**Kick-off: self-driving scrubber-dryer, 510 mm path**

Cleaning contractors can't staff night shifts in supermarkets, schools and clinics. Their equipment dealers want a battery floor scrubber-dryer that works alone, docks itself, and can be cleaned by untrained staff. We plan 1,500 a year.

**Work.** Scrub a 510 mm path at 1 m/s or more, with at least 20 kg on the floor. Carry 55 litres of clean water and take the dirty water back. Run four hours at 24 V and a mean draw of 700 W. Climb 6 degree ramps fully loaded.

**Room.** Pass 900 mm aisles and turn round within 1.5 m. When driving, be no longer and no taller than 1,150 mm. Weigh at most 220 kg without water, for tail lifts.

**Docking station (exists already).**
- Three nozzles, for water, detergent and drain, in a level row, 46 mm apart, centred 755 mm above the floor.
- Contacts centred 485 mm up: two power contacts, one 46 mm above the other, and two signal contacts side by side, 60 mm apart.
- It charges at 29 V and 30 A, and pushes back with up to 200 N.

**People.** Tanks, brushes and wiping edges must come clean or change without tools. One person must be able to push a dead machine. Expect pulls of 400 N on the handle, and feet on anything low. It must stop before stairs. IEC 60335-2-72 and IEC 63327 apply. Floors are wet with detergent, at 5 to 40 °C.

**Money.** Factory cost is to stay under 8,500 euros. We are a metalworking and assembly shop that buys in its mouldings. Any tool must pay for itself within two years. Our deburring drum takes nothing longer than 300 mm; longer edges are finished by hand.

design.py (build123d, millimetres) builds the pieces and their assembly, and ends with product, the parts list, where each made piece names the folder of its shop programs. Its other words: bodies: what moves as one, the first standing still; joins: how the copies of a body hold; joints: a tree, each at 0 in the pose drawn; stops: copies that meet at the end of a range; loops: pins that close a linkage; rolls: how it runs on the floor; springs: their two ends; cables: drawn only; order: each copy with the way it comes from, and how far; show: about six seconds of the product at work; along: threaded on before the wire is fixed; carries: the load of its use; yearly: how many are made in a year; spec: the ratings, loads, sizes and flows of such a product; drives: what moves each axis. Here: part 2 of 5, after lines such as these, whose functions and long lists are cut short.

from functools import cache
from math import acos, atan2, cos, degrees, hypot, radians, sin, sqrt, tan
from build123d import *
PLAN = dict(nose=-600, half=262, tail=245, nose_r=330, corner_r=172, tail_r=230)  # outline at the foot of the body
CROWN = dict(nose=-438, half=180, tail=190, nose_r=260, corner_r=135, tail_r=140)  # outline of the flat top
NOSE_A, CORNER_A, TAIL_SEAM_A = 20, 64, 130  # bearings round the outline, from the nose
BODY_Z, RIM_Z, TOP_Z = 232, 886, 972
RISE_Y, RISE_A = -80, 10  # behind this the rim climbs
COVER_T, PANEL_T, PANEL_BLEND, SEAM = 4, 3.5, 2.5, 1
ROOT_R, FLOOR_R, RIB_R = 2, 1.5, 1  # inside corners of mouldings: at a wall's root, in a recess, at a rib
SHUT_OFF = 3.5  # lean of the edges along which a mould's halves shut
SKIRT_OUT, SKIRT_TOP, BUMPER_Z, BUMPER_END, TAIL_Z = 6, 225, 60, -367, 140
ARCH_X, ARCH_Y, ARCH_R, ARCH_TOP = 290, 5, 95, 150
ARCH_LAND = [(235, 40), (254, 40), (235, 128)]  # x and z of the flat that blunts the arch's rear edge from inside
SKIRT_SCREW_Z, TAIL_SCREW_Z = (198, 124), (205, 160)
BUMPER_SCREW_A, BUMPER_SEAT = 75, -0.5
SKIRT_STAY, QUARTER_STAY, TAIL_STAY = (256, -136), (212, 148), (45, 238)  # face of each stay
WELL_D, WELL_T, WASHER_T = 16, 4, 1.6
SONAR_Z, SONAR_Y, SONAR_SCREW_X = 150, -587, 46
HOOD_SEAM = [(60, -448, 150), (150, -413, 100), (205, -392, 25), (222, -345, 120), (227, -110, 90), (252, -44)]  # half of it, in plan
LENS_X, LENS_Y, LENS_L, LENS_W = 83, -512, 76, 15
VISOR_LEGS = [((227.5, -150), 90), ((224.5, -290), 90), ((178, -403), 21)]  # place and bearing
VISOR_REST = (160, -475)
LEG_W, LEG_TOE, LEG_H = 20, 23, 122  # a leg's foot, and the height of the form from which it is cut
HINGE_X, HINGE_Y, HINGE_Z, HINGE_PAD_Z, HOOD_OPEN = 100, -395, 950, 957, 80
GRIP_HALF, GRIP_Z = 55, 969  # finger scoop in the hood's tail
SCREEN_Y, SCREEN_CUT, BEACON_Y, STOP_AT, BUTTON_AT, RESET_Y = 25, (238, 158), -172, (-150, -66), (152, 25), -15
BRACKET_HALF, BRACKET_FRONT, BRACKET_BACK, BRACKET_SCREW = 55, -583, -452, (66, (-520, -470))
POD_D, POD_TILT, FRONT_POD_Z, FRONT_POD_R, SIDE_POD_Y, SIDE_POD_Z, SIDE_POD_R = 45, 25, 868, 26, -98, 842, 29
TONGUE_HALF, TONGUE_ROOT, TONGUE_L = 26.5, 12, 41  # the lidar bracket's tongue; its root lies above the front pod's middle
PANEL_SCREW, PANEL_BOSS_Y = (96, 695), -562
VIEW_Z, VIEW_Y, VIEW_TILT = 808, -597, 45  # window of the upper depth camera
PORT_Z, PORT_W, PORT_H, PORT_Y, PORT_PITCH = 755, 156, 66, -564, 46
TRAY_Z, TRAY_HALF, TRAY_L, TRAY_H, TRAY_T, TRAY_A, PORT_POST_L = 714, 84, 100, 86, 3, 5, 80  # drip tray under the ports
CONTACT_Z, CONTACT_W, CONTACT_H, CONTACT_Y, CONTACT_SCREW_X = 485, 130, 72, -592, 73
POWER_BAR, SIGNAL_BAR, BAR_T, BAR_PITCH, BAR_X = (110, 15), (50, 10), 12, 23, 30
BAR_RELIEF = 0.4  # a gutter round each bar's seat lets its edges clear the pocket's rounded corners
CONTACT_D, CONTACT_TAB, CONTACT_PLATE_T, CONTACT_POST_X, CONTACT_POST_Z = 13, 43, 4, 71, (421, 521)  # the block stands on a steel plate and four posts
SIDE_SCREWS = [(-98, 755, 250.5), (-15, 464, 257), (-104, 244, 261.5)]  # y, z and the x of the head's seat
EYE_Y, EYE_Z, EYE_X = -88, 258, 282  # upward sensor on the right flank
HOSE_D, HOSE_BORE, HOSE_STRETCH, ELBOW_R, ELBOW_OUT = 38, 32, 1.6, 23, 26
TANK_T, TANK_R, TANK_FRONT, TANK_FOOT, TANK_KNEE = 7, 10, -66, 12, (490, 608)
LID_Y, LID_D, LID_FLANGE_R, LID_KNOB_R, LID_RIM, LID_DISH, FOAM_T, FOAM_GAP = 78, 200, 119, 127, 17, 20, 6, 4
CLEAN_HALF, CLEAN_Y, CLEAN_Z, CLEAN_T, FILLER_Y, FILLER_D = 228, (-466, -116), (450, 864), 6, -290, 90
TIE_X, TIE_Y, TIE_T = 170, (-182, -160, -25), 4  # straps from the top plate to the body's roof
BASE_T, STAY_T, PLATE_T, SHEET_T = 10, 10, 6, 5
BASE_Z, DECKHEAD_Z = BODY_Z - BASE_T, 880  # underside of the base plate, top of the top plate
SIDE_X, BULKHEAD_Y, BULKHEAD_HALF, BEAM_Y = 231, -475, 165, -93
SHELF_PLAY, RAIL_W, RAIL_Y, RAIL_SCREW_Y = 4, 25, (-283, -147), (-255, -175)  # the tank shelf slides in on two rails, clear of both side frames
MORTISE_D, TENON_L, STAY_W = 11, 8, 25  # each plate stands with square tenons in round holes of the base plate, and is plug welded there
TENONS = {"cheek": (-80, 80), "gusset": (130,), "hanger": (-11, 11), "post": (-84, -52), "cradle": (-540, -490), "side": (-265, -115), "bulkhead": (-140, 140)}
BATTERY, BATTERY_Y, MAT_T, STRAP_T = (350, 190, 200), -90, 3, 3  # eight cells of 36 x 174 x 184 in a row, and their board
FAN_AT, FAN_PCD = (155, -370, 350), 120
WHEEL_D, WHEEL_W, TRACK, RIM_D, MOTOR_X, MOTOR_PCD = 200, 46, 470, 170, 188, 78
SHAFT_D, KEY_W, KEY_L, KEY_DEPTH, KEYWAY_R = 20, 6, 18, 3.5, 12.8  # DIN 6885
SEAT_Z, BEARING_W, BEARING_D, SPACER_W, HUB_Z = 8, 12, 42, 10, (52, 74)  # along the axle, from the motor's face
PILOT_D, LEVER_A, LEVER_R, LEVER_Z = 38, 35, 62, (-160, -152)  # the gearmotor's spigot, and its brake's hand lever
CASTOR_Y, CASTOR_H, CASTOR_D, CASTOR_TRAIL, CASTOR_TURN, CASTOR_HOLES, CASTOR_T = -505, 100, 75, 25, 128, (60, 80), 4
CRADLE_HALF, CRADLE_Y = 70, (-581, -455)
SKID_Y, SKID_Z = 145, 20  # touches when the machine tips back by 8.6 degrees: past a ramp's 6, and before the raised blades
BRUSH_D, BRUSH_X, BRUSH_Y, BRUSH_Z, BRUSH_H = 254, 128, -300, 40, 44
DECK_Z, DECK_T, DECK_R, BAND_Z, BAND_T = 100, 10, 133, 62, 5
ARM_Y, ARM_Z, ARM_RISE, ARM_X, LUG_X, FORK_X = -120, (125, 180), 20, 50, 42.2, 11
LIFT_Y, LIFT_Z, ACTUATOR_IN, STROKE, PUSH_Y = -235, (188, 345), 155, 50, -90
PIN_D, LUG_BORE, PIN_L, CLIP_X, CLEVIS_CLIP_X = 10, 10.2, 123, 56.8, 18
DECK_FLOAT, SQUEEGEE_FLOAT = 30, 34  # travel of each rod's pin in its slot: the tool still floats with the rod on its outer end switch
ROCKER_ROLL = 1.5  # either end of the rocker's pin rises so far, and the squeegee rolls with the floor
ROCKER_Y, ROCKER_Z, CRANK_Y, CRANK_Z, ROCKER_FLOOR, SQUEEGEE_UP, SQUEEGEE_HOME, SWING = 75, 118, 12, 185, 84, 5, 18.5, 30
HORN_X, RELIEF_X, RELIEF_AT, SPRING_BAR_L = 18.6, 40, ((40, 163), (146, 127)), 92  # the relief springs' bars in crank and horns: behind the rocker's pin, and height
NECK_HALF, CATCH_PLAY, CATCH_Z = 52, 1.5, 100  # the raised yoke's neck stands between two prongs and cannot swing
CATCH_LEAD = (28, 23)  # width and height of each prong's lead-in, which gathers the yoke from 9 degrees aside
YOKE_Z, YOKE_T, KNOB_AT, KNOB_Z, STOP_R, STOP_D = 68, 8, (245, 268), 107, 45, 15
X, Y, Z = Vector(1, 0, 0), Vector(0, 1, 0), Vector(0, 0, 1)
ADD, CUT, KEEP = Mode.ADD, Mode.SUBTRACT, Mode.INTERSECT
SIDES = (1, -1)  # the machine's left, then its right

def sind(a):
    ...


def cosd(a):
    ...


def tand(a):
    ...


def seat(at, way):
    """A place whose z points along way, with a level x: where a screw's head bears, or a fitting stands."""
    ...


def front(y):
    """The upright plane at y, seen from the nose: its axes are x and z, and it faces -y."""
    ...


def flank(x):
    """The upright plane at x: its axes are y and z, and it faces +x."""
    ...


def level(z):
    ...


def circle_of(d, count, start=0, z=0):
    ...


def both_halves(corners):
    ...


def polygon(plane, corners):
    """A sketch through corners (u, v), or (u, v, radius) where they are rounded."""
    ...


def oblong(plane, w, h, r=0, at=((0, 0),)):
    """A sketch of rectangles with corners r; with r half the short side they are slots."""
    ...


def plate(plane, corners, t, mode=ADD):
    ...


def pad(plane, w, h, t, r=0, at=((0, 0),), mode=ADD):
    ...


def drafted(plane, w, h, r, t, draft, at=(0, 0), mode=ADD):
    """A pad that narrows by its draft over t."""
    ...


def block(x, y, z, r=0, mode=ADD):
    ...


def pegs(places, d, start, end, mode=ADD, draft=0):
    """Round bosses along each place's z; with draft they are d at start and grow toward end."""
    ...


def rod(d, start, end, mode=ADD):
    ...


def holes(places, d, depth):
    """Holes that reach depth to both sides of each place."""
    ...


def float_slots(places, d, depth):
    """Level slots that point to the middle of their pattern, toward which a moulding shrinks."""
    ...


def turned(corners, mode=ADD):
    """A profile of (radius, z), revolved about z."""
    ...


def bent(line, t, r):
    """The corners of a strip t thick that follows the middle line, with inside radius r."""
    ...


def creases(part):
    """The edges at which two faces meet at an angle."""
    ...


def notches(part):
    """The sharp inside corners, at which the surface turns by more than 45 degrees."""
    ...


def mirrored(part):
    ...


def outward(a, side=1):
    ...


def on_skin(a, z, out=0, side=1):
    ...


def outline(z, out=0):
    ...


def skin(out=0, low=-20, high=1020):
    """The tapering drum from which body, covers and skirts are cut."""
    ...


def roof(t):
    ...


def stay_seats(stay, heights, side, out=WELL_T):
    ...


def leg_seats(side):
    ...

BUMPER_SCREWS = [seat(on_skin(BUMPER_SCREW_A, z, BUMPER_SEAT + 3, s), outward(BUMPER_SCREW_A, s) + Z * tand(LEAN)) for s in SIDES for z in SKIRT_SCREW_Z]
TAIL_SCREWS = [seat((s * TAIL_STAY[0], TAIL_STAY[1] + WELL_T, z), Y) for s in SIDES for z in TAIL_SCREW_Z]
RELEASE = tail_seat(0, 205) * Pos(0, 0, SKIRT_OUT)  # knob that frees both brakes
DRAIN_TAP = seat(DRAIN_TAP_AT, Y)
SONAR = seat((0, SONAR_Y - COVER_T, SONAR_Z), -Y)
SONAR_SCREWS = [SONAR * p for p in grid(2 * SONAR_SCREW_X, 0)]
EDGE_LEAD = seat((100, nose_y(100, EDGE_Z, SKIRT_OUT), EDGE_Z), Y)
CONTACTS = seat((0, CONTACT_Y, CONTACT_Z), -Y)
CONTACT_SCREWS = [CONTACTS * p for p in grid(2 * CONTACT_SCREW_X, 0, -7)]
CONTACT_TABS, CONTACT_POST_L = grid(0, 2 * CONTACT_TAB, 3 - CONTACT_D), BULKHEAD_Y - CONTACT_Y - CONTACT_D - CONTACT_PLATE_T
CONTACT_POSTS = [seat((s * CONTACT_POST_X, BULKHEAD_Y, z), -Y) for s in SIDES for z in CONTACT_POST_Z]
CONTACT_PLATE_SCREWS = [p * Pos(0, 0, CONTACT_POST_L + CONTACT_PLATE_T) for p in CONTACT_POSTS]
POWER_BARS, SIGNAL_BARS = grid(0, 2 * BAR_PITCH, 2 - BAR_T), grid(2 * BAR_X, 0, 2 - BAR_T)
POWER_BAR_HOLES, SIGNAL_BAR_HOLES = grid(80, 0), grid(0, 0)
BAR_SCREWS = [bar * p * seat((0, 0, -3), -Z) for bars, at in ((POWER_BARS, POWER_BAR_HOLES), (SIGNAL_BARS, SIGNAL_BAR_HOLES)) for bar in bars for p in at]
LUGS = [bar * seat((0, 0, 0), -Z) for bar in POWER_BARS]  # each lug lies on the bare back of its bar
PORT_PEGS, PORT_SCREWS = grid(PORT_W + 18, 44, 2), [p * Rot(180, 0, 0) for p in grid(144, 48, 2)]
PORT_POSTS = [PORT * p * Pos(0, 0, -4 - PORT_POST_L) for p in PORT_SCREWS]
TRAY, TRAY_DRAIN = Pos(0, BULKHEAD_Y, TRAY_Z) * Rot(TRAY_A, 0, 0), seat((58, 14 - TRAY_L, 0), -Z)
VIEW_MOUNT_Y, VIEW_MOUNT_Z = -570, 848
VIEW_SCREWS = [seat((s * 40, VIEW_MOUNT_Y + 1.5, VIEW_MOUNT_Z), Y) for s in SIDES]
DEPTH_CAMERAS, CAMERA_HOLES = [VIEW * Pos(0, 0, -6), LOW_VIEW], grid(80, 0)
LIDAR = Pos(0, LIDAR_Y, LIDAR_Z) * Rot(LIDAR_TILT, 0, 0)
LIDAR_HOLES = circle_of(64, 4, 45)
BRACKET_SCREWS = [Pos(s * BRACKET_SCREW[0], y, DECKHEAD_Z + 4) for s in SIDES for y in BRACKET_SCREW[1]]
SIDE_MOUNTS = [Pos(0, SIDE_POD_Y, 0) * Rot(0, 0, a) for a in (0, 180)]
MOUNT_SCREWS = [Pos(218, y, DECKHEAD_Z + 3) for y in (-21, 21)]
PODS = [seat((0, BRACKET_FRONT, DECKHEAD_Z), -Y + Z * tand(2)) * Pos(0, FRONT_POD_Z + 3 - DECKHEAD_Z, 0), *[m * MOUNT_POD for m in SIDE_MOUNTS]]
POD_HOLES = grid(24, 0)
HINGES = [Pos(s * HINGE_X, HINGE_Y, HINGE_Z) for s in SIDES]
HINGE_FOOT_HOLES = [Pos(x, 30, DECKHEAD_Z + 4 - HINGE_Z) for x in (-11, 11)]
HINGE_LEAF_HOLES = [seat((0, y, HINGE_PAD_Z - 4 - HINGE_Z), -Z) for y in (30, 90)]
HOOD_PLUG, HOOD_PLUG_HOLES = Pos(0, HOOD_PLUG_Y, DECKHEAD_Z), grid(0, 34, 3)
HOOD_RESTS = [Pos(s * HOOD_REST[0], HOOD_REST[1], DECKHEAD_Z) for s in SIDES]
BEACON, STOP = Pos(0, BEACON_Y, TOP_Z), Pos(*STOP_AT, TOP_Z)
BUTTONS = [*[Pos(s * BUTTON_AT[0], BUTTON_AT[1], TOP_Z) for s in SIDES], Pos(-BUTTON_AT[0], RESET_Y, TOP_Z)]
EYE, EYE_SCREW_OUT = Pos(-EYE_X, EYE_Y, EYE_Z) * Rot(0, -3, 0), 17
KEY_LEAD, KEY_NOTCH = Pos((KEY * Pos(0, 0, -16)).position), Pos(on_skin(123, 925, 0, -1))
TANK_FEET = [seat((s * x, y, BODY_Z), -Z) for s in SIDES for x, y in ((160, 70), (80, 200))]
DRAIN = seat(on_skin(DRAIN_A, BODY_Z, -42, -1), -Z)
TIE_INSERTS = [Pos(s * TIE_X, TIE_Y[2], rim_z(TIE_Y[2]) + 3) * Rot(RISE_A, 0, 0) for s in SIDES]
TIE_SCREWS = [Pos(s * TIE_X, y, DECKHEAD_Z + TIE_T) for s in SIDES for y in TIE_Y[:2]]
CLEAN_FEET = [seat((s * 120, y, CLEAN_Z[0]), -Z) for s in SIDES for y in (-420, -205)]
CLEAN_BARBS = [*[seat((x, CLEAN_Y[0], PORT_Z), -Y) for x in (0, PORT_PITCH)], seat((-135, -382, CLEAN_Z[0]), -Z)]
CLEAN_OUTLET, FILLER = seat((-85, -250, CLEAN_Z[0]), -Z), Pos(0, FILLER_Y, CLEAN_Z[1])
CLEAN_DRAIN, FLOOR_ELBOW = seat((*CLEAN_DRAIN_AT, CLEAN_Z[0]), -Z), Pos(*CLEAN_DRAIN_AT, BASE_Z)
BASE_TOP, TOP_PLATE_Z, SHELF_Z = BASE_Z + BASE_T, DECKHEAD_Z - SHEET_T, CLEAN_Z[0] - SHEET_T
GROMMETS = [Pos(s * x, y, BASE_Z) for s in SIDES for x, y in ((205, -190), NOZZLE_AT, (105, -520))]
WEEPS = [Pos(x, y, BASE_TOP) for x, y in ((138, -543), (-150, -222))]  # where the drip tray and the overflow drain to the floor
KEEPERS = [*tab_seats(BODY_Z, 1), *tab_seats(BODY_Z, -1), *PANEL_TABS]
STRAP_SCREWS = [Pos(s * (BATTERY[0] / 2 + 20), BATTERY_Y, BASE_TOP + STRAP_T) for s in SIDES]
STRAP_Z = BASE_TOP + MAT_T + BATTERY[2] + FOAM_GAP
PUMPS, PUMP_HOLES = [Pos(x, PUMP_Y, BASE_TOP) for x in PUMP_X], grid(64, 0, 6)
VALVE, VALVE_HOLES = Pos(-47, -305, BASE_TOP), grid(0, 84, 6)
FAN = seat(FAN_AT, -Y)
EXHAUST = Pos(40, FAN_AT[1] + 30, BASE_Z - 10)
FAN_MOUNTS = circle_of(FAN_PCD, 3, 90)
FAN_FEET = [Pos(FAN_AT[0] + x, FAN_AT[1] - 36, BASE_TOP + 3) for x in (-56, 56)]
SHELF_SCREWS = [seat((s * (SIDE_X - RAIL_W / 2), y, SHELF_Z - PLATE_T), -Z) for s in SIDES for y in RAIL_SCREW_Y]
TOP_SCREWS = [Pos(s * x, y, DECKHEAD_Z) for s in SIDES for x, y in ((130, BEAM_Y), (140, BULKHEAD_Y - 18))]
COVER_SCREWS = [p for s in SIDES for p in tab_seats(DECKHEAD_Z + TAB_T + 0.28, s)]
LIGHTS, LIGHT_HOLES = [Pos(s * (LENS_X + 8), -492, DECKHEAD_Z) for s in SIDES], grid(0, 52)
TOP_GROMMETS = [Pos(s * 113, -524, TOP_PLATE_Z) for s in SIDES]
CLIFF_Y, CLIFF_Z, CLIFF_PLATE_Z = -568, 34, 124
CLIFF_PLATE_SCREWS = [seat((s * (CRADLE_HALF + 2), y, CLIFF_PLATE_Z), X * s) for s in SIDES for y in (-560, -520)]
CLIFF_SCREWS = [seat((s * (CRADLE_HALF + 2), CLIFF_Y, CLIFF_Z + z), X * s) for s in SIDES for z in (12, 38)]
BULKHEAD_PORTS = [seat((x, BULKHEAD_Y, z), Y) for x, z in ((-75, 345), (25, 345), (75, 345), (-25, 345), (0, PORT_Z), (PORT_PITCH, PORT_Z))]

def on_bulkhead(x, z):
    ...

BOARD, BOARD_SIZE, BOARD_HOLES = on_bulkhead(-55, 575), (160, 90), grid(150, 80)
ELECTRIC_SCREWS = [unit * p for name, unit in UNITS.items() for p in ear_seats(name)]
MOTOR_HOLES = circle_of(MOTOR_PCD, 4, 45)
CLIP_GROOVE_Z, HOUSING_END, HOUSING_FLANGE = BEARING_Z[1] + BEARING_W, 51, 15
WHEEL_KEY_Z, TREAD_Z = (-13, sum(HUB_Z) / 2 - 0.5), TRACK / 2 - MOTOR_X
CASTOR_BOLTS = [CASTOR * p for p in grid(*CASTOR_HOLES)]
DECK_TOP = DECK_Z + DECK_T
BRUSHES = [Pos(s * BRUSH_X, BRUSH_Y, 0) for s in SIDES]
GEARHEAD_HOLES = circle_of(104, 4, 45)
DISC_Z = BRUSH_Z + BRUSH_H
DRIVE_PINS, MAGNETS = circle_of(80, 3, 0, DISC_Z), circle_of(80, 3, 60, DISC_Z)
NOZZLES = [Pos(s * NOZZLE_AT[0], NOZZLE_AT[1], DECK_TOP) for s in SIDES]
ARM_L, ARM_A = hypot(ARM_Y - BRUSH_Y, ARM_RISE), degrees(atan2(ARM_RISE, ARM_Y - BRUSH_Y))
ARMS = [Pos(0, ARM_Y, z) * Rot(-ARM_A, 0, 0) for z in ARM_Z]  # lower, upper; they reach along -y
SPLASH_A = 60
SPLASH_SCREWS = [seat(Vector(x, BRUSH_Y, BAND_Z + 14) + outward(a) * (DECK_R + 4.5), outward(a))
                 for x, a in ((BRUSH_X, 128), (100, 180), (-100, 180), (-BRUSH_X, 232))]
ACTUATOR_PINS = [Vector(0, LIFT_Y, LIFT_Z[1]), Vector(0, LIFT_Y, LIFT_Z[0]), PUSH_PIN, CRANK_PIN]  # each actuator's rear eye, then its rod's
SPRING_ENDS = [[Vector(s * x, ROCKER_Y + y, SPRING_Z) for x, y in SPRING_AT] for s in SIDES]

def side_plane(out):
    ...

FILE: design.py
def make_camera_bracket():
    back = DEPTH_CAMERAS[0] * Pos(0, 0, -11.75)
    low, knee = (back * Pos(0, -8, 0)).position, (back * Pos(0, 7, 0)).position
    with BuildPart() as bracket:
        plate(flank(-47), bent([(knee.Y, knee.Z), (VIEW_MOUNT_Y + 0.75, low.Z - (VIEW_MOUNT_Y + 0.75 - low.Y) / tand(VIEW_TILT)), (VIEW_MOUNT_Y + 0.75, VIEW_MOUNT_Z + 7)], 1.5, 2), 94)
        pad(front(VIEW_MOUNT_Y + 3), 2 * FRONT_POD_R + 6, 30, 5, 3, [(0, VIEW_MOUNT_Z + 5)], CUT)  # passes under the front pod as the panel comes off
        holes([back * p for p in CAMERA_HOLES], 3.4, 2)
        holes(VIEW_SCREWS, 4, 3)
    return bracket.part


def make_port_membrane():
    with BuildPart() as membrane:
        pad(level(0), PORT_W + 32, PORT_H + 7, 2.4, 10)
        holes(PORT_PEGS, 4, 6)
        pad(level(0), 129, 1.2, 3, mode=CUT)
        pad(level(0), 1.2, 38, 3, at=[(k * PORT_PITCH, 0) for k in (-1, 0, 1)], mode=CUT)
    return membrane.part


def make_port_box():
    """Three funnels behind the membrane, for the station's water, detergent and drain nozzles. It stands on the bulkhead, and the front panel shuts against it"""
    funnels = [Pos(k * PORT_PITCH, 0, 0) for k in (-1, 0, 1)]
    with BuildPart() as box:
        pad(level(2), PORT_W + 30, PORT_H + 7, 4, 10)
        pegs(funnels, 45, 4, 24, draft=-38)
        pegs(funnels, 12.4, 23, 38)
        pegs(funnels, 14.2, 32, 37, draft=-10)  # barbs
        pegs(funnels, 41, 2, 23, CUT, -38)
        pegs(funnels, 8.6, 20, 39, CUT, -1)
        with Locations(*PORT_SCREWS):
            CounterSinkHole(2.25, 4.48, 5, 90)
    return box.part


def tray_form(w):
    """The tray, w inside its outer face. Its floor falls to the front by its draft, so that its back stands upright."""
    def rim(z):
        out = z * tand(TRAY_A) - w / cosd(TRAY_A)
        return polygon(level(z), both_halves([(TRAY_HALF + out, -TRAY_L - out, 20 + out), (TRAY_HALF + out, out, 7 + out)])).wire()
    form = Solid.make_loft([rim(w), rim(TRAY_H + 20)], ruled=True)
    return form.fillet(5 - w, form.faces().sort_by(Axis.Z)[0].edges())


TRAY_SIDE = [(30, -40), (30, TRAY_H), (-62, TRAY_H), (-76, 11), (-130, 11), (-130, -40)]  # high cheeks, and a low lip under the port box


def tray_moulding():
    with BuildPart() as tray:
        add(tray_form(0))
        pegs([TRAY_DRAIN], 12.4, 0, 18, draft=-1)
        add(tray_form(TRAY_T), mode=CUT)
        pegs([TRAY_DRAIN], 9, -TRAY_T, 19, CUT, -1)
        plate(flank(-150), TRAY_SIDE, 300, KEEP)
    return tray.part


def make_drip_tray():
    """Holds every water joint of the nose, and roofs the electrics."""
    with BuildPart() as tray:
        add(tray_moulding())
        holes([TRAY.inverse() * p for p in BULKHEAD_PORTS[4:]], 20, 5)
        holes([TRAY.inverse() * p for p in PORT_POSTS], 4.5, 5)
    return tray.part


CONTACT_POCKETS = [(p, size) for bars, size in ((POWER_BARS, POWER_BAR), (SIGNAL_BARS, SIGNAL_BAR)) for p in bars]


def contact_core(w):
    """The room behind the contact block's face, round the pockets of its bars."""
    with BuildPart() as room:
        drafted(level(-w), CONTACT_W - 2 * w, CONTACT_H - 2 * w, 10 - w, -16, -1)
        for p, (length, width) in CONTACT_POCKETS:
            y = p.position.Y
            drafted(level(-CONTACT_D), length + 2 * w, width + 2 * w + abs(y) / 2, 1, 14, -1, (p.position.X, 1.25 * y), CUT)
    return room.part


def bar_pocket(length, width):
    with BuildPart() as pocket:
        extrude(oblong(level(-BAR_RELIEF), length + 1, width + 0.6), BAR_T, taper=-1)
        fillet(pocket.edges() - pocket.edges().group_by(Axis.Z)[-1], RIB_R)
        drafted(level(-BAR_RELIEF), length - 2, width - 2, 2, BAR_RELIEF, 60, mode=CUT)
    return pocket.part


def make_contact_block():
    ears = [CONTACTS.inverse() * p for p in CONTACT_SCREWS]
    with BuildPart() as holder:
        drafted(level(0), CONTACT_W, CONTACT_H, 10, -CONTACT_D, -1)
        pad(level(-CONTACT_D), 2 * CONTACT_SCREW_X + 10, 14, 2, 4)
        pad(level(-CONTACT_D), 16, 2 * CONTACT_TAB + 12, 3, 4)
        holes(CONTACT_TABS, 5, 4)
        pegs(ears, 8.4, -16, -5, draft=1)
        add(contact_core(2.8), mode=CUT)
        fillet(notches(holder.part), RIB_R)
        add([p * bar_pocket(*size) for p, size in CONTACT_POCKETS], mode=CUT)
        holes(BAR_SCREWS, 4.5, 4)
        for p in LUGS:
            pad(Plane(p), 24, 12.4, 3, 99, [(4, 0)], CUT)
        pegs(ears, 3.5, -4, -16, CUT, 0.6)
    return holder.part


def contact_plate_blank():
    low, high = CONTACT_POST_Z[0] - 9, CONTACT_Z + CONTACT_TAB + 8
    back = front(BULKHEAD_Y - CONTACT_POST_L)
    with BuildPart() as sheet:
        pad(back, 2 * CONTACT_POST_X + 17, high - low, CONTACT_PLATE_T, 8, [(0, (low + high) / 2)])
        pad(back, CONTACT_W - 30, CONTACT_H - 10, CONTACT_PLATE_T, 5, [(0, CONTACT_Z)], CUT)  # clear of the bars' screws and lugs
        pad(back, 26, 12, CONTACT_PLATE_T, 99, [(s * (CONTACT_SCREW_X + 7), CONTACT_Z) for s in SIDES], CUT)
    return sheet.part


def make_contact_plate():
    """The contact block's rim lies on it, so that the station pushes on the frame and not on the front panel."""
    with BuildPart() as sheet:
        add(contact_plate_blank())
        holes([CONTACTS * p for p in CONTACT_TABS], 4, 10)
        with Locations(*CONTACT_PLATE_SCREWS):
            CounterSinkHole(2.25, 4.48, 5, 90)
    return sheet.part


def contact_bar(size, at):
    with BuildPart() as bar:
        pad(level(0), *size, BAR_T)
        pegs(at, 4, 0, 7, CUT)
        pegs(at, 3.3, 0, 8.5, CUT)
    return bar.part


def make_power_bar():
    with BuildPart() as bar:
        add(contact_bar(POWER_BAR, POWER_BAR_HOLES))
        rod(5, 0, 7.5, CUT)  # for the lug
        rod(4.2, 0, 9.3, CUT)
    return bar.part


def make_signal_bar():
    return contact_bar(SIGNAL_BAR, SIGNAL_BAR_HOLES)


# ==== Top
@cache
def top_shell():
    with BuildPart() as shell:
        add(roof(COVER_T))
        extrude(Face(outline(RIM_Z)).moved(Pos(0, 0, -10)), 120, dir=Z, mode=KEEP)
        add(roof(0), mode=CUT)
    return shell.part


def hood_plan(out):
    edge = polygon(level(RIM_Z - 20), both_halves([*HOOD_SEAM, (HOOD_SEAM[-1][0], 300)])).wire()
    return Solid.extrude(Face(edge.offset_2d(out) if out else edge), Z * 130)


def grip_form(w):
    """The scoop in the hood's tail, open to the rear, w inside its face."""
    half, top = GRIP_HALF - w * tand(30), GRIP_Z - w
    section = polygon(front(CROWN["tail"] - 20), both_halves([(half + 50 * tand(30), top - 50), (half, top, 12 - w)]))
    return Solid.extrude(section.face(), Y * 120)


def make_hood():
    bosses = [h * p * Pos(0, 0, -4) for h in HINGES for p in HINGE_LEAF_HOLES]
    with BuildPart() as inside:
        pegs(bosses, 9, 0, -14, draft=1)
        for p in HOOD_RESTS:  # ribs that stand on the rubber feet
            drafted(Plane(p).offset(3), 24, 2.2, 0.8, 85, -0.6)
            drafted(Plane(p).offset(3), 2.2, 20, 0.8, 85, -0.6)
        for s in SIDES:  # ribs that spread the hinges' torque
            for x in (HINGE_X - 14, HINGE_X + 14):
                drafted(level(HINGE_Z - 4), 2.2, 260, 0.8, 26, -0.6, (s * x, HINGE_Y + 148))
        for p in bosses:
            drafted(level(HINGE_PAD_Z + 0.5), 28, 2.2, 0.8, 14, -0.6, (p.position.X, p.position.Y))
        add(roof(COVER_T / 2), mode=KEEP)
    with BuildPart() as grip:
        add(grip_form(0))
        extrude(Face(outline(RIM_Z)), 120, dir=Z, mode=KEEP)
        add(roof(COVER_T / 2), mode=CUT)
    with BuildPart() as hood:
        add(top_shell())
        add(grip.part)
        add(grip_form(COVER_T), mode=CUT)
        add(hood_plan(0).moved(Pos(0, 2.5 * SEAM, 0)), mode=KEEP)  # room for the front edge to swing
        add(inside.part)
        pegs(bosses, 3.2, 0, -11, CUT)
        pad(level(TOP_Z - 6), *SCREEN_CUT, 8, 5, [(0, SCREEN_Y)], CUT)
        holes([KEY_NOTCH], 18, 30)  # for the key switch's lead
        holes([BEACON, STOP, *BUTTONS], 22.3, 6)  # IEC 60947-5-1 panel holes
    return hood.part


LEG_FLARE = LEG_H * tand(SHUT_OFF)


def leg_form(at, a, low, high):
    """A drafted upright at a leg of the visor; low and high are its faces, measured outward, at its foot and at the top."""
    plane = Plane(Vector(*at), x_dir=outward(a), z_dir=Z)
    ends = [oblong(plane.offset(z), u[1] - u[0], w, at=[(sum(u) / 2, 0)]).wire() for z, u, w in ((DECKHEAD_Z, low, LEG_W), (DECKHEAD_Z + LEG_H, high, LEG_W + 2 * LEG_FLARE))]
    return Solid.make_loft(ends, ruled=True)


@cache
def make_visor_left():
    with BuildPart() as legs:
        for at, a in VISOR_LEGS:
            add(leg_form(at, a, (-0.6, 2), (1.4, 4)))
            add(leg_form(at, a, (-LEG_TOE, 1), (-LEG_TOE - LEG_FLARE, 1)).split(level(DECKHEAD_Z + 3), Keep.BOTTOM))
        drafted(level(DECKHEAD_Z), 20, 2.2, 0.8, 85, -0.6, VISOR_REST)
        add(roof(COVER_T / 4), mode=KEEP)
    with BuildPart() as visor:
        add(top_shell())
        block((BRACKET_HALF + SEAM / 2, 300), (-620, -30), (RIM_Z - 20, TOP_Z + 5), mode=KEEP)
        add(hood_plan(2 * SEAM), mode=CUT)
        add(legs.part)
        pad(level(RIM_Z), LENS_W, LENS_L, 90, 99, [(LENS_X, LENS_Y)], CUT)
        holes(leg_seats(1), 5.5, 4)
    return visor.part


def make_visor_right():
    return mirrored(make_visor_left())


@cache
def make_light_lens_left():
    with BuildPart() as flange:
        pad(level(RIM_Z), LENS_W + 8, LENS_L + 8, 90, 99, [(LENS_X, LENS_Y)])
        add(roof(-0.1), mode=KEEP)
    with BuildPart() as lens:
        drafted(level(RIM_Z), LENS_W, LENS_L, 99, 90, 0.6, (LENS_X, LENS_Y))
        add(roof(COVER_T - 1), mode=KEEP)
        add(flange.part)
        add(roof(-1.4), mode=CUT)
    return lens.part


def make_light_lens_right():
    return mirrored(make_light_lens_left())


def bracket_form(w):
    with BuildPart() as form:
        drafted(level(DECKHEAD_Z - w), 2 * (BRACKET_HALF - w), BRACKET_BACK - BRACKET_FRONT - 2 * w, 10 - w, 90, 2, (0, (BRACKET_BACK + BRACKET_FRONT) / 2))
        split(bisect_by=Plane(LIDAR).offset(-w), keep=Keep.BOTTOM)
        fillet(form.faces().sort_by(Axis.Z)[-1].edges(), 6 - w)
    return form.part


TONGUE = both_halves([(TONGUE_HALF, TONGUE_ROOT), (TONGUE_HALF - TONGUE_L * tand(SHUT_OFF), TONGUE_ROOT - TONGUE_L, FRONT_POD_R - 1)])


def bracket_casting():
    with BuildPart() as bracket:
        add(bracket_form(0))
        block((-BRACKET_SCREW[0] - 9, BRACKET_SCREW[0] + 9), (BRACKET_SCREW[1][0] - 9, BRACKET_SCREW[1][1] + 8), (DECKHEAD_Z, DECKHEAD_Z + 4), 6)
        add(bracket_form(4), mode=CUT)
        plate(Plane(PODS[0]), TONGUE, -4)
    return bracket.part


def make_lidar_bracket():
    with BuildPart() as bracket:
        add(bracket_casting())
        holes(BRACKET_SCREWS, 5.5, 5)
        holes([LIDAR * p for p in LIDAR_HOLES], 4.5, 6)
        holes([LIDAR], 20, 6)
        holes([PODS[0]], 14, 6)
        holes([PODS[0] * p for p in POD_HOLES], 3.4, 6)
    return bracket.part


# ==== Bumper and skirts
def wells(places, depth):
    """Sunk screw seats, whose floors bear on the stays."""
    pegs(places, WELL_D - 1, 0, depth + 10, CUT, 2)
    holes(places, 6.6, WELL_T + 1)


def sonar_recess(w):
    dish = Solid.make_loft([oblong(front(SONAR_Y - COVER_T + w - d), 132 + 1.4 * (w + d), 50 + 1.2 * (w + d), 6 + (w + d) / 2, [(0, SONAR_Z)]).wire() for d in (0, 26)], ruled=True)
    return dish.fillet(2 + w, dish.faces().sort_by(Axis.Y)[-1].edges())


@cache
def bumper_moulding():
    with BuildPart() as bumper:
        add(skin(SKIRT_OUT, BUMPER_Z, SKIRT_TOP))
        split(bisect_by=front(BUMPER_END - 1.5 * SEAM))
        fillet(bumper.edges().group_by(Axis.Z)[-1].filter_by(GeomType.CIRCLE), 2.5)
        add(sonar_recess(0), mode=CUT)
        fillet([edge for face in bumper.faces() for rim in face.inner_wires() for edge in rim.edges()], 2 * PANEL_BLEND)
        add(skin(SKIRT_OUT - COVER_T).cut(sonar_recess(COVER_T)), mode=CUT)
        fillet(notches(bumper.part), ROOT_R)
        pegs(BUMPER_SCREWS, 13, -3, -0.2, draft=77)
        pegs(BUMPER_SCREWS, WELL_D - 3, 0, 10, CUT, 92 - BUMPER_SCREW_A)
        holes([SONAR], 18, 6)
        holes([EDGE_LEAD], 8, 9)
        holes(SONAR_SCREWS, 4.5, 6)
    return bumper.part


def make_bumper():
    with BuildPart() as bumper:
        add(bumper_moulding())
        holes(BUMPER_SCREWS, 6.6, 4)
    return bumper.part


def arch_rings(w):
    def section(x):
        deep = ARCH_X - w - x
        r, top = ARCH_R - 0.58 * w + 0.55 * deep, ARCH_TOP - 0.25 * w + 1.9 * deep
        return oblong(flank(x), 2 * r, 2 * (top + 60), 999, [(ARCH_Y, -60)]).wire()
    return [section(210), section(ARCH_X - w)]


@cache
def skirt_form(w):
    """The drum with the wheel's arch on its left flank, w inside the face."""
    with BuildPart() as form:
        add(Solid.make_loft(arch_rings(w), ruled=True))
        fillet(form.faces().sort_by(Axis.X)[-1].edges(), 8 - w)
        block((0, 320), (-200, 200), (0, 270), mode=KEEP)
        add(skin(SKIRT_OUT - w, 0, 270))
    return form.part


@cache
def make_wheel_skirt_left():
    ahead, behind = BUMPER_END + 1.5 * SEAM, on_skin(TAIL_SEAM_A, SKIRT_TOP, SKIRT_OUT - COVER_T).Y
    seats = stay_seats(SKIRT_STAY, SKIRT_SCREW_Z, 1) + stay_seats(QUARTER_STAY, TAIL_SCREW_Z, 1)
    with BuildPart() as bosses:
        pegs(seats, WELL_D + 5, -WELL_T, 30, draft=2)
        add(skirt_form(1), mode=KEEP)
    with BuildPart() as skirt:
        add(skirt_form(0))
        fillet(notches(skirt.part), ROOT_R)
        plate(flank(150), [(ahead, SKIRT_TOP, 2), (ahead, 90, 2), (-252, 90, 3), (-252, 39, 3), (-20, 36), (118, 48, 8), (128, TAIL_Z, 12), (behind, TAIL_Z), (behind, SKIRT_TOP)], 160, KEEP)
        add(skirt_form(COVER_T), mode=CUT)
        plate(front(ARCH_Y + ARCH_R), ARCH_LAND, -30, CUT)
        add(bosses.part)
        wells(seats, 20)
        fillet(notches(skirt.part).filter_by(lambda e: e.is_closed), FLOOR_R)
    return skirt.part


def make_wheel_skirt_right():
    with BuildPart() as skirt:
        add(mirrored(make_wheel_skirt_left()))
        holes([seat((-PLAN["half"], EYE_Y - 5, 210), X)], 14, 10)  # for the side sensor's cable
    return skirt.part


def make_tail_skirt():
    half = on_skin(TAIL_SEAM_A, SKIRT_TOP, SKIRT_OUT - COVER_T).X - SEAM
    with BuildPart() as bosses:
        pegs(TAIL_SCREWS, WELL_D + 5, -WELL_T, 20, draft=2)
        pegs([DRAIN_TAP], 42, -WELL_T, 20, draft=2)
        add(skin(SKIRT_OUT - 1), mode=KEEP)
    with BuildPart() as skirt:
        add(skin(SKIRT_OUT))
        plate(front(300), [(half, SKIRT_TOP), (half, TAIL_Z, 3), (-150, TAIL_Z, 15), (-160, 198, 15), (-half, 198, 3), (-half, SKIRT_TOP)], 200, KEEP)
        add(skin(SKIRT_OUT - COVER_T), mode=CUT)
        add(bosses.part)
        wells(TAIL_SCREWS, 10)
        pegs([DRAIN_TAP], 36, 0, 20, CUT, 2)
        fillet(notches(skirt.part), FLOOR_R)
        pegs([DRAIN_TAP], 24.2, -WELL_T - 1, 1, CUT, 1)
        pegs([seat(RELEASE.position, Y)], 12.3, -COVER_T - 1, 1, CUT, 1)
    return skirt.part


def eye_form(w):
    """The slanted wedge on the skirt, w inside its face; drawn for the left and mirrored."""
    def section(z, ahead, behind, x):
        return polygon(level(z), [(255, ahead - 6 + w), (x - w, ahead + w, 5 - w), (x - w, behind - w, 5 - w), (255, behind + 3 - w)]).wire()
    with BuildPart() as form:
        add(Solid.make_loft([section(100, -123, -101, 278), section(EYE_Z + 6, EYE_Y - 19, EYE_Y + 19, 301)], ruled=True))
        split(bisect_by=Plane((EYE_X, 0, EYE_Z - w), z_dir=(sind(3), 0, cosd(3))), keep=Keep.BOTTOM)
        split(bisect_by=Plane((270, 0, 104 + w), z_dir=(-sind(10), 0, cosd(10))))
    return form.part


def eye_moulding():
    seats = stay_seats(SKIRT_STAY, SKIRT_SCREW_Z, 1, EYE_SCREW_OUT)
    with BuildPart() as room:
        add(eye_form(3))
        fillet(creases(room.part) - room.faces().sort_by(Axis.X)[0].edges(), FLOOR_R)
    with BuildPart() as bracket:
        add(eye_form(0))
        split(bisect_by=side_plane(SKIRT_OUT + 0.2))
        plate(side_plane(SKIRT_OUT + 0.2), [(-150, 102, 5), (-99, 102, 3), (-80, 217), (-150, 217, 8)], 4)
        fillet(notches(bracket.part).sort_by(SortBy.LENGTH)[-1], FLOOR_R)
        add(room.part, mode=CUT)
        pegs(seats, 13.5, WELL_T - EYE_SCREW_OUT, -1, draft=2)  # spigots in the skirt's wells
        chamfer(bracket.edges().group_by(Axis.X)[0], 0.8)
        fillet(notches(bracket.part).filter_by(lambda e: e.is_closed), RIB_R)
        pegs(seats, 12, 0, 20, CUT, 2)
        pegs(seats, 6.6, 0, -15, CUT, 1)
    return bracket.part


def make_sensor_bracket():
    with BuildPart() as bracket:
        add(mirrored(eye_moulding()))
        holes([EYE], 16, 5)
    return bracket.part

# ==== Frame: a steel weldment
def tenons(plane, name, z, t=PLATE_T):
    pad(plane, {PLATE_T: 9, SHEET_T: 9.6}[t], 2 * TENON_L, t, at=[(u, z) for u in TENONS[name]])


def mortises():
    plates = [("cheek", MOTOR_X, 0), ("hanger", LUG_X, ARM_Y), ("hanger", LUG_X, ROCKER_Y), ("hanger", FORK_X, PUSH_Y), ("post", FORK_X, LIFT_Y), ("cradle", CRADLE_HALF - PLATE_T, 0)]
    left = [(x + PLATE_T / 2, y + u) for name, x, y in plates for u in TENONS[name]] + [(SIDE_X + SHEET_T / 2, y) for y in TENONS["side"]]
    left += [(*TENONS["gusset"], 0), (TENONS["bulkhead"][1], BULKHEAD_Y + SHEET_T / 2)]
    return [Pos(s * x, y, BASE_Z) for s in SIDES for x, y in left]


def base_threads():
    return {12: WEEPS, 6: [*STRAP_SCREWS, *FAN_FEET, *KEEPERS], 5: [*[u * p for u in PUMPS for p in PUMP_HOLES], *[VALVE * p for p in VALVE_HOLES]]}


def make_base_plate():
    with BuildPart() as base:
        extrude(Face(outline(BASE_Z, -6)), BASE_T, dir=Z)
        for s in SIDES:  # ears for the bumper's stays
            pad(Plane(on_skin(BUMPER_SCREW_A, BASE_Z, -8, s), x_dir=outward(BUMPER_SCREW_A, s), z_dir=Z), 14, 44, BASE_T, 4)
        bumper_stays = [Plane(on_skin(BUMPER_SCREW_A, BASE_TOP, BUMPER_SEAT, s) - Z * BASE_TOP, x_dir=outward(BUMPER_SCREW_A, s), z_dir=Z) for s in SIDES]
        for stay in [*bumper_stays, *map(Plane, SKIRT_STAYS + QUARTER_STAYS + TAIL_STAYS)]:  # each stay lies in a notch, flush with the top
            pad(stay.offset(BASE_Z), 3 * STAY_T, STAY_W + 0.4, BASE_T, at=[(STAY_T / 2, 0)], mode=CUT)
        holes(mortises(), MORTISE_D, 20)
        pad(level(BASE_Z), 98, 116, BASE_T, 10, [(s * BRUSH_X, BRUSH_Y) for s in SIDES], CUT)
        block((-30, 68), (LIFT_Y - 33, LIFT_Y + 33), (BASE_Z, BASE_TOP), 12, CUT)
        holes(GROMMETS, 40, 20)
        pad(level(BASE_Z), 54, 154, BASE_T, 99, [(DRAIN.position.X, DRAIN.position.Y + 50)], CUT)  # open to the rear, for the body's drain
        holes([EXHAUST], HOSE_D + 2, 30)
        float_slots(TANK_FEET, 9, 20)
        holes([FLOOR_ELBOW], 24.5, 20)
        for d, places in base_threads().items():
            holes(places, d, 20)
    return base.part


def make_wheel_cheek():
    """It runs on behind the wheel as a skid, which catches the machine when someone pulls hard on the handle."""
    with BuildPart() as cheek:
        plate(flank(0), [(-110, BASE_Z), (-40, 44, 40), (SKID_Y - 30, SKID_Z), (SKID_Y, SKID_Z, 6), (SKID_Y, SKID_Z + 40, 20), (110, BASE_Z)], PLATE_T)
        tenons(flank(0), "cheek", BASE_Z)
        axle = seat((0, 0, WHEEL_D / 2), X)
        holes([axle], 48.4, 10)
        holes([axle * p for p in MOTOR_HOLES], 9, 10)
    return cheek.part


def make_cheek_gusset():
    with BuildPart() as gusset:
        plate(front(PLATE_T / 2), [(85, BASE_Z), (MOTOR_X - 8, BASE_Z), (MOTOR_X, BASE_Z - 8), (MOTOR_X, 152), (MOTOR_X - 10, 152), (85, BASE_Z - 10)], PLATE_T)
        tenons(front(PLATE_T / 2), "gusset", BASE_Z)
    return gusset.part


def hanger(heights, width, rise=0):
    """A lug under the base plate, for pins at these heights; with rise its hole is an upright slot."""
    with BuildPart() as lug:
        plate(flank(0), both_halves([(21, BASE_Z), (21, BASE_Z - TENON_L), (width / 2, BASE_Z - 14, 4), (width / 2, min(heights))]), PLATE_T)
        pegs([seat((0, 0, min(heights)), X)], width, 0, PLATE_T)
        tenons(flank(0), "hanger", BASE_Z)
        if rise:
            pad(flank(0), LUG_BORE, LUG_BORE + rise, PLATE_T, 99, [(0, z + rise / 2) for z in heights], CUT)
        else:
            holes([seat((0, 0, z), X) for z in heights], LUG_BORE, 10)
    return lug.part


def make_deck_hanger():
    return hanger(ARM_Z, 32)


def make_rocker_hanger():
    return hanger([ROCKER_Z], 32, ROCKER_ROLL)


def make_actuator_hanger():
    return hanger([CRANK_Z], 24)


def make_actuator_post():
    z = LIFT_Z[1]
    with BuildPart() as post:
        plate(flank(0), [(-115, BASE_TOP), (-42, BASE_TOP), (-32, z - 11, 8), (13, z - 11, 8), (13, z + 16, 14), (-65, z + 16, 20)], PLATE_T)
        tenons(flank(0), "post", BASE_TOP)
        holes([seat((0, 0, z), X)], LUG_BORE, 10)
    return post.part


def make_castor_cradle():
    x, z = CRADLE_HALF - PLATE_T / 2, CASTOR_H + PLATE_T / 2
    with BuildPart() as cradle:
        plate(front(CRADLE_Y[1]), bent([(-x, BASE_Z), (-x, z), (x, z), (x, BASE_Z)], PLATE_T, 8), CRADLE_Y[1] - CRADLE_Y[0])
        for s in SIDES:
            tenons(flank(s * x - PLATE_T / 2), "cradle", BASE_Z)
        holes(CASTOR_BOLTS, 8, 10)
        holes(CLIFF_PLATE_SCREWS, 5, 10)
    return cradle.part


def make_nose_stay():
    with BuildPart() as stay:
        pad(front(CRADLE_Y[0]), 2 * CRADLE_HALF - 4, 50, PLATE_T, 3, [(0, SONAR_Z)])
        holes([SONAR], 28, 15)
        holes(SONAR_SCREWS, 4, 15)
    return stay.part


def stay_bar(heights):
    with BuildPart() as bar:
        block((-STAY_T, 0), (-STAY_W / 2, STAY_W / 2), (min(heights) - 12, BASE_TOP))
        holes([seat((0, 0, z), X) for z in heights], 6, 15)
    return bar.part


def make_skirt_stay():
    return stay_bar(SKIRT_SCREW_Z)


def make_bumper_stay():
    pitch = (BUMPER_SCREWS[0].position - BUMPER_SCREWS[1].position).length
    with BuildPart() as bar:
        block((-STAY_W / 2, STAY_W / 2), (-pitch - 12, BASE_TOP - SKIRT_SCREW_Z[0]), (-STAY_T, 0))
        holes([Pos(), Pos(0, -pitch, 0)], 6, 15)
    return bar.part


def make_tail_stay():
    return stay_bar(TAIL_SCREW_Z)


def make_swing_catch():
    """A stay of the tail skirt that ends in a prong. Two of them lead the rising yoke to the middle, and hold it there."""
    inner, outer, prong = TAIL_STAY[0] - STAY_W / 2, TAIL_STAY[0] + STAY_W / 2, NECK_HALF + CATCH_PLAY
    mouth, throat = prong + CATCH_LEAD[0], CATCH_Z + CATCH_LEAD[1]
    with BuildPart() as catch:
        plate(front(STAY_T / 2), [(inner, BASE_TOP), (inner, TAIL_Z + 8, 3), (prong, TAIL_Z + 2, 5), (prong, throat, 10), (mouth, CATCH_Z, 3), (mouth + 6, CATCH_Z, 3),
                                  (prong + 22, TAIL_Z + 10, 10), (outer, TAIL_Z + 35, 10), (outer, BASE_TOP)], STAY_T)
        holes([seat((TAIL_STAY[0], 0, z), Y) for z in TAIL_SCREW_Z], 6, 15)
    return catch.part


def make_side_frame():
    with BuildPart() as frame:
        plate(flank(0), [(-285, BASE_TOP), (-95, BASE_TOP), (-95, 440, 15), (0, 440, 8), (0, 488, 8), (TANK_FRONT - 8, 600), (TANK_FRONT - 8, TOP_PLATE_Z), (-285, TOP_PLATE_Z)], SHEET_T)
        tenons(flank(0), "side", BASE_TOP, SHEET_T)
        pad(flank(0), 100, 90, SHEET_T, 15, [(-205, 310)], CUT)
        pad(flank(0), 120, 150, SHEET_T, 15, [(-190, 565), (-190, 755)], CUT)
        holes([seat((0, y, z), X) for y, z, _ in SIDE_SCREWS], 4, 10)
    return frame.part


def bulkhead_threads():
    return {4: ELECTRIC_SCREWS + PORT_POSTS + CONTACT_POSTS, 3: [BOARD * p for p in BOARD_HOLES], 5: TOP_SCREWS[1::2]}


def make_bulkhead():
    y, z = BULKHEAD_Y + SHEET_T / 2, TOP_PLATE_Z - SHEET_T / 2
    with BuildPart() as wall:
        plate(flank(-BULKHEAD_HALF), bent([(y, BASE_TOP), (y, z), (y - 30, z)], SHEET_T, SHEET_T), 2 * BULKHEAD_HALF)
        tenons(front(BULKHEAD_Y + SHEET_T), "bulkhead", BASE_TOP, SHEET_T)
        holes(BULKHEAD_PORTS[:4], 40, 6)
        holes(BULKHEAD_PORTS[4:], 30, 6)
        holes([on_bulkhead(s * PANEL_SCREW[0], PANEL_SCREW[1]) for s in SIDES], 4.5, 6)
        for d, places in bulkhead_threads().items():
            holes(places, d, 10)
    return wall.part


def make_top_beam():
    with BuildPart() as beam:
        block((-SIDE_X, SIDE_X), (BEAM_Y - 12.5, BEAM_Y + 12.5), (TOP_PLATE_Z - PLATE_T, TOP_PLATE_Z))
        holes(TOP_SCREWS[::2], 5, 15)
    return beam.part


def make_shelf_ledge():
    with BuildPart() as ledge:
        block((-90, 90), (BULKHEAD_Y + SHEET_T, BULKHEAD_Y + SHEET_T + 25), (SHELF_Z - PLATE_T, SHELF_Z))
    return ledge.part


def make_shelf_rail():
    with BuildPart() as rail:
        block((-RAIL_W / 2, RAIL_W / 2), RAIL_Y, (SHELF_Z - PLATE_T, SHELF_Z))
        holes([Pos(0, y, SHELF_Z) for y in RAIL_SCREW_Y], 8, 10)  # wide for M5, to take up the pull of the welds
    return rail.part


def make_tank_shelf():
    half, rear = SIDE_X - SHELF_PLAY, RAIL_Y[1] - 3
    with BuildPart() as shelf:
        plate(level(SHELF_Z), both_halves([(170, CLEAN_Y[1] - 4, 6), (170, rear, 6), (half, rear, 6), (half, CLEAN_Y[0] + 2, 120)]), SHEET_T)
        float_slots(CLEAN_FEET, 9, 6)
        holes([CLEAN_OUTLET], 76, 6)
        holes([CLEAN_DRAIN], 40, 6)
        holes(CLEAN_BARBS[2:], 28, 6)
        holes(SHELF_SCREWS, 5, 15)
    return shelf.part


def top_threads():
    fives = [*TIE_SCREWS, *COVER_SCREWS, *BRACKET_SCREWS, *leg_seats(1), *leg_seats(-1), *[m * p for m in SIDE_MOUNTS for p in MOUNT_SCREWS], *[h * p for h in HINGES for p in HINGE_FOOT_HOLES]]
    return {5: fives, 4: [HOOD_PLUG * p for p in HOOD_PLUG_HOLES], 3: [u * p for u in LIGHTS for p in LIGHT_HOLES]}


def make_top_plate():
    with BuildPart() as top:
        extrude(Face(outline(TOP_PLATE_Z, -9)), SHEET_T, dir=Z)
        split(bisect_by=front(TANK_FRONT - 3))
        holes([Pos(0, FILLER_Y, DECKHEAD_Z)], 140, 6)
        pad(level(TOP_PLATE_Z), 70, 60, SHEET_T, 15, [(0, -535)], CUT)  # cable ways
        pad(level(TOP_PLATE_Z), 20, 30, SHEET_T, at=[(0, -570)], mode=CUT)
        pad(level(TOP_PLATE_Z), 150, 50, SHEET_T, 15, [(0, -135)], CUT)
        holes(TOP_GROMMETS, 28, 6)
        holes(TOP_SCREWS, 5.5, 6)
        for d, places in top_threads().items():
            holes(places, d, 12)
    return top.part


def make_battery_mat():
    with BuildPart() as mat:
        pad(level(BASE_TOP), BATTERY[0] - 30, BATTERY[1] - 30, MAT_T, 10, [(0, BATTERY_Y)])
    return mat.part


def make_battery_stop():
    """Takes the battery's 28 kg when the machine brakes or strikes something."""
    y = BATTERY_Y - BATTERY[1] / 2
    with BuildPart() as bar:
        block((-120, 120), (y - STAY_T, y), (BASE_TOP, BASE_TOP + 25))
    return bar.part


def make_strap_pad():
    with BuildPart() as foam:
        pad(level(STRAP_Z - FOAM_T), 60, 28, FOAM_T)
    return foam.part


def make_battery_strap():
    x, low, high = BATTERY[0] / 2 + 3, BASE_TOP + STRAP_T / 2, STRAP_Z + STRAP_T / 2
    with BuildPart() as strap:
        plate(front(BATTERY_Y + 15), bent(both_halves([(x + 28, low), (x, low), (x, high)]), STRAP_T, STRAP_T), 30)
        holes(STRAP_SCREWS, 6.6, 4)
    return strap.part


def make_tank_tie():
    """Holds the head of the body to the top plate, so that a pull on the handle doesn't prise at its floor."""
    middle = TIE_INSERTS[0] * Pos(-TIE_X, 0, TIE_T / 2)
    end, z = (middle * Pos(0, 18, 0)).position, DECKHEAD_Z + TIE_T / 2
    with BuildPart() as tie:
        plate(flank(-15), bent([(TIE_Y[0] - 10, z), (end.Y - (end.Z - z) / tand(RISE_A), z), (end.Y, end.Z)], TIE_T, TIE_T), 30)
        holes([Pos(0, y, z) for y in TIE_Y[:2]], 5.5, 5)
        pad(Plane(middle).offset(-TIE_T), 9, 15, 2 * TIE_T, 99, mode=CUT)
    return tie.part


def make_fan_bracket():
    x, y, z = FAN_AT
    with BuildPart() as bracket:
        plate(flank(x - 70), bent([(y - 16.5, z + 72), (y - 16.5, BASE_TOP + 1.5), (y - 47, BASE_TOP + 1.5)], 3, 3), 140)
        holes([FAN], 96, 20)
        holes([FAN * p for p in FAN_MOUNTS], 4.5, 20)
        holes(FAN_FEET, 6.6, 4)
    return bracket.part


def make_cliff_plate():
    with BuildPart() as sheet:
        plate(flank(0), [(-580, CLIFF_Z - 1, 3), (-545, CLIFF_Z - 1), (-490, CLIFF_Z + 6, 3), (-505, CLIFF_PLATE_Z + 9, 3), (-572, CLIFF_PLATE_Z + 9, 3), (-580, 100)], 2)
        holes([Pos(-CRADLE_HALF, 0, 0) * p for p in CLIFF_PLATE_SCREWS[:2]], 5.5, 4)
        holes([Pos(-CRADLE_HALF, 0, 0) * p for p in CLIFF_SCREWS[:2]], 4.5, 4)
    return sheet.part


def make_panel_post():
    length = BULKHEAD_Y - PANEL_BOSS_Y
    with BuildPart() as post:
        rod(10, 0, length)
        for end in (seat((0, 0, 0), -Z), Pos(0, 0, length)):
            holes([end], 4, 12)
            holes([end], 3.3, 14)
    return post.part


# ==== Wheel drives, along z from the gearmotor's face
def key_seats(d, heights, mode=CUT, t=KEY_W):
    pad(Plane((d / 2 - KEY_DEPTH, 0, 0), x_dir=Z, z_dir=X), KEY_L, KEY_W, t, 99, [(z, 0) for z in heights], mode)


def keyway(start, end):
    block((0, KEYWAY_R), (-KEY_W / 2, KEY_W / 2), (start, end), mode=CUT)


SHAFT_PROFILE = [(0, -26), (9.5, -26), (10, -25.5), (10, 2), (12.5, 2), (12.5, SEAT_Z), (10, SEAT_Z), (10, HUB_Z[1] - 1.5), (9.5, HUB_Z[1] - 1),
                 (4.7, HUB_Z[1] - 1), (4.7, HUB_Z[1] + 2), (6, HUB_Z[1] + 2), (6, 94), (5, 95), (0, 95)]


def make_wheel_shaft():
    with BuildPart() as shaft:
        turned(SHAFT_PROFILE)
        key_seats(SHAFT_D, WHEEL_KEY_Z)
    return shaft.part


HOUSING_PROFILE = [(PILOT_D / 2, 2), (23.5, 2), (24, 2.5), (24, PLATE_T), (48, PLATE_T), (48, HOUSING_FLANGE), (28, HOUSING_FLANGE), (28, HOUSING_END - 1), (27, HOUSING_END),
                   (BEARING_D / 2 + 0.5, HOUSING_END), (BEARING_D / 2, HOUSING_END - 1), (BEARING_D / 2, SEAT_Z), (PILOT_D / 2, SEAT_Z)]


def make_bearing_housing():
    """Carries two 6004 bearings, a DIN 472 circlip and a 25 x 42 lip seal; its lip, bored in the same chucking, centres the gearmotor."""
    with BuildPart() as housing:
        turned(HOUSING_PROFILE)
        rod(44.5, CLIP_GROOVE_Z, CLIP_GROOVE_Z + 1.85, CUT)
        holes(MOTOR_HOLES, 9, 20)
    return housing.part


def sleeve(bore, d, length, edge=0.4):
    with BuildPart() as ring:
        rod(d, 0, length)
        if edge:
            chamfer(ring.edges().filter_by(GeomType.CIRCLE), edge)
        if bore:
            rod(bore, 0, length, CUT)
    return ring.part


def make_shaft_sleeve():
    return sleeve(SHAFT_D + 0.1, 25, SPACER_W)


def make_bearing_spacer():
    return sleeve(36, BEARING_D - 0.2, SPACER_W)


RIM_R, RIM_IN, RIM_OUT = RIM_D / 2, TREAD_Z - WHEEL_W / 2, TREAD_Z + WHEEL_W / 2
CAP_T, CAP_SCREWS = 1.5, circle_of(RIM_D - 12, 6, 15, RIM_OUT)
WHEEL_HUB_PROFILE = [(10, HUB_Z[0] + 0.5), (10.5, HUB_Z[0]), (19, HUB_Z[0]), (24, 60, 4), (RIM_R - 12, 60, 4), (RIM_R - 7, RIM_IN), (RIM_R, RIM_IN), (RIM_R, RIM_OUT),
                     (RIM_R - 11, RIM_OUT), (RIM_R - 16, RIM_OUT - 2), (26, RIM_OUT - 2), (19, HUB_Z[1]), (10, HUB_Z[1])]


def make_wheel_hub():
    with BuildPart() as hub:
        turned(WHEEL_HUB_PROFILE)
        keyway(*HUB_Z)
        pegs(CAP_SCREWS, 4, 0, -8, CUT)
        pegs(CAP_SCREWS, 3.3, 0, -10, CUT)
    return hub.part


def make_wheel_cap():
    with BuildPart() as cap:
        rod(RIM_D - 2, RIM_OUT, RIM_OUT + CAP_T)
        Hole(27)
        holes(CAP_SCREWS, 4.5, 3)
    return cap.part


def make_tyre():
    with BuildPart() as tyre:
        turned([(RIM_R, RIM_IN), (WHEEL_D / 2, RIM_IN, 6), (WHEEL_D / 2, RIM_OUT, 6), (RIM_R, RIM_OUT)])
    return tyre.part


# ==== Brush deck and its lift
def make_deck_plate():
    with BuildPart() as deck:
        pad(level(DECK_Z), 2 * (BRUSH_X + DECK_R), 2 * DECK_R, DECK_T, 999, [(0, BRUSH_Y)])
        holes([b * Pos(0, 0, DECK_Z) for b in BRUSHES], 44.4, 15)
        holes([b * Pos(0, 0, DECK_Z) * p for b in BRUSHES for p in GEARHEAD_HOLES], 6.6, 15)
        holes(NOZZLES, 12, 15)
    return deck.part


def deck_strip(r, t, z):
    pad(level(z[0]), 2 * (BRUSH_X + r + t), 2 * (r + t), z[1] - z[0], 999, [(0, BRUSH_Y)])
    pad(level(z[0]), 2 * (BRUSH_X + r), 2 * r, z[1] - z[0], 999, [(0, BRUSH_Y)], CUT)


def make_deck_shroud():
    with BuildPart() as shroud:
        deck_strip(DECK_R - BAND_T, BAND_T, (BAND_Z, DECK_Z))
        split(bisect_by=flank(0))
        holes(shroud_threads(), 5, 10)
    return shroud.part


def shroud_threads():
    """Both halves are tapped alike, so that either fits either side."""
    half_turn = Pos(0, 2 * BRUSH_Y, 0) * Rot(0, 0, 180)
    return SPLASH_SCREWS[:2] + [half_turn * p for p in SPLASH_SCREWS[2:]]


def splash_strip(r, t, z):
    reach = Vector(BRUSH_X, BRUSH_Y) + outward(180 - SPLASH_A) * 400
    with BuildPart() as strip:
        deck_strip(r, t, z)
        plate(level(0), both_halves([(BRUSH_X, BRUSH_Y), (reach.X, reach.Y)]), DECK_Z, KEEP)
        holes(SPLASH_SCREWS, 5.5, 8)
    return strip.part


def make_splash_skirt():
    return splash_strip(DECK_R, 3, (BRUSH_Z + 2, BAND_Z + 24))


def make_splash_strap():
    return splash_strip(DECK_R + 3, 1.5, (BAND_Z + 4, BAND_Z + 24))


def make_deck_tower():
    top = ARM_Z[1] + ARM_RISE + 13
    with BuildPart() as tower:
        plate(flank(0), both_halves([(45, DECK_TOP), (11, top, 12)]), PLATE_T)
        holes([seat((0, 0, z + ARM_RISE), X) for z in ARM_Z], PIN_D, 10)
    return tower.part


def make_lift_arm():
    with BuildPart() as arm:
        pad(flank(0), ARM_L + 25, 25, PLATE_T, 99, [(-ARM_L / 2, 0)])
        holes([seat((0, y, 0), X) for y in (0, -ARM_L)], PIN_D + 2, 10)
    return arm.part


def make_arm_tie():
    with BuildPart() as tie:
        Box(2 * ARM_X, 40, 10)
    return tie.part


def lift_eye():
    """Where the actuator pulls, seen from the lower arms."""
    return (ARMS[0].inverse() * Pos(ACTUATOR_PINS[1])).position


def make_arm_lug():
    z = lift_eye().Z
    with BuildPart() as lug:
        plate(flank(0), both_halves([(17, 5), (12, z + 12, 11)]), PLATE_T)
        pad(flank(0), PIN_D + 0.6, PIN_D + DECK_FLOAT, PLATE_T, 99, [(0, z - DECK_FLOAT / 2)], CUT)
    return lug.part


def make_pivot_pin():
    with BuildPart() as pin:
        rod(PIN_D - 0.04, -PIN_L / 2, PIN_L / 2)
        chamfer(pin.edges().filter_by(GeomType.CIRCLE), 0.8)
        for s in SIDES:  # DIN 6799 grooves
            turned([(4, s * CLIP_X), (6, s * CLIP_X), (6, s * (CLIP_X + 1.05)), (4, s * (CLIP_X + 1.05))], CUT)
    return pin.part


BRUSH_HUB_PROFILE = [(r, DISC_Z + z) for r, z in ((10, -12), (19, -12), (20, -11), (20, 0), (54, 0), (54, 8), (18, 8), (18, 14), (10.5, 14), (10, 13.5))]


def make_brush_hub():
    with BuildPart() as hub:
        turned(BRUSH_HUB_PROFILE)
        keyway(DISC_Z - 12, DISC_Z + 14)
        holes(DRIVE_PINS, 7.98, 10)
        pegs(MAGNETS, 20.2, 0, 5, CUT)
    return hub.part


# ==== Squeegee
def make_rocker():
    x, z = ARM_X + PLATE_T / 2, ROCKER_FLOOR + PLATE_T / 2
    with BuildPart() as rocker:
        plate(front(ROCKER_Y + STOP_R + 18), bent([(-x, ROCKER_Z + 15), (-x, z), (x, z), (x, ROCKER_Z + 15)], PLATE_T, 8), STOP_R + 38)
        holes([seat((0, ROCKER_Y, ROCKER_Z), X)], PIN_D + 2, 70)
        holes([Pos(0, ROCKER_Y, z)], 12.4, 5)
        holes([Pos(0, ROCKER_Y + STOP_R, z)], STOP_D + 0.3, 5)
        holes([Pos(a.X, a.Y, z) for a, _ in SPRING_ENDS], 5, 5)
    return rocker.part


def make_swing_stop():
    return stepped((STOP_D, -11, 11))


def make_rocker_crank():
    """It turns on the rocker's pin, and the relief springs hold its heel on the rocker's floor; its toe keeps them from being overdrawn.
    The rod's pin pulls on the front of the slot, and runs back in it once the squeegee rides on the floor."""
    floor, nose, tail = ROCKER_FLOOR + PLATE_T, CRANK_Y - 12, CRANK_Y + SQUEEGEE_FLOAT + 12
    toe = [(Pos(0, 0, ROCKER_Z) * Rot(-SQUEEGEE_HOME - 1, 0, 0) * Pos(0, y, floor - ROCKER_Z)).position for y in (-18, -10)]
    with BuildPart() as crank:
        plate(flank(0), [*[(p.Y, p.Z) for p in toe], (12, floor + 3, 5), (22, floor), (38, floor), (tail, CRANK_Z - 22, 15), (tail, CRANK_Z + 12, 11), (nose, CRANK_Z + 12, 11),
                         (nose - 2, CRANK_Z - 28, 15)], PLATE_T)
        pad(flank(0), PIN_D + SQUEEGEE_FLOAT, PIN_D + 0.6, PLATE_T, 99, [(CRANK_Y + SQUEEGEE_FLOAT / 2, CRANK_Z)], CUT)
        holes([seat((0, 0, ROCKER_Z), X)], PIN_D + 2, 10)
        holes([seat((0, *RELIEF_AT[0]), X)], PIN_D + 0.3, 10)
    return crank.part
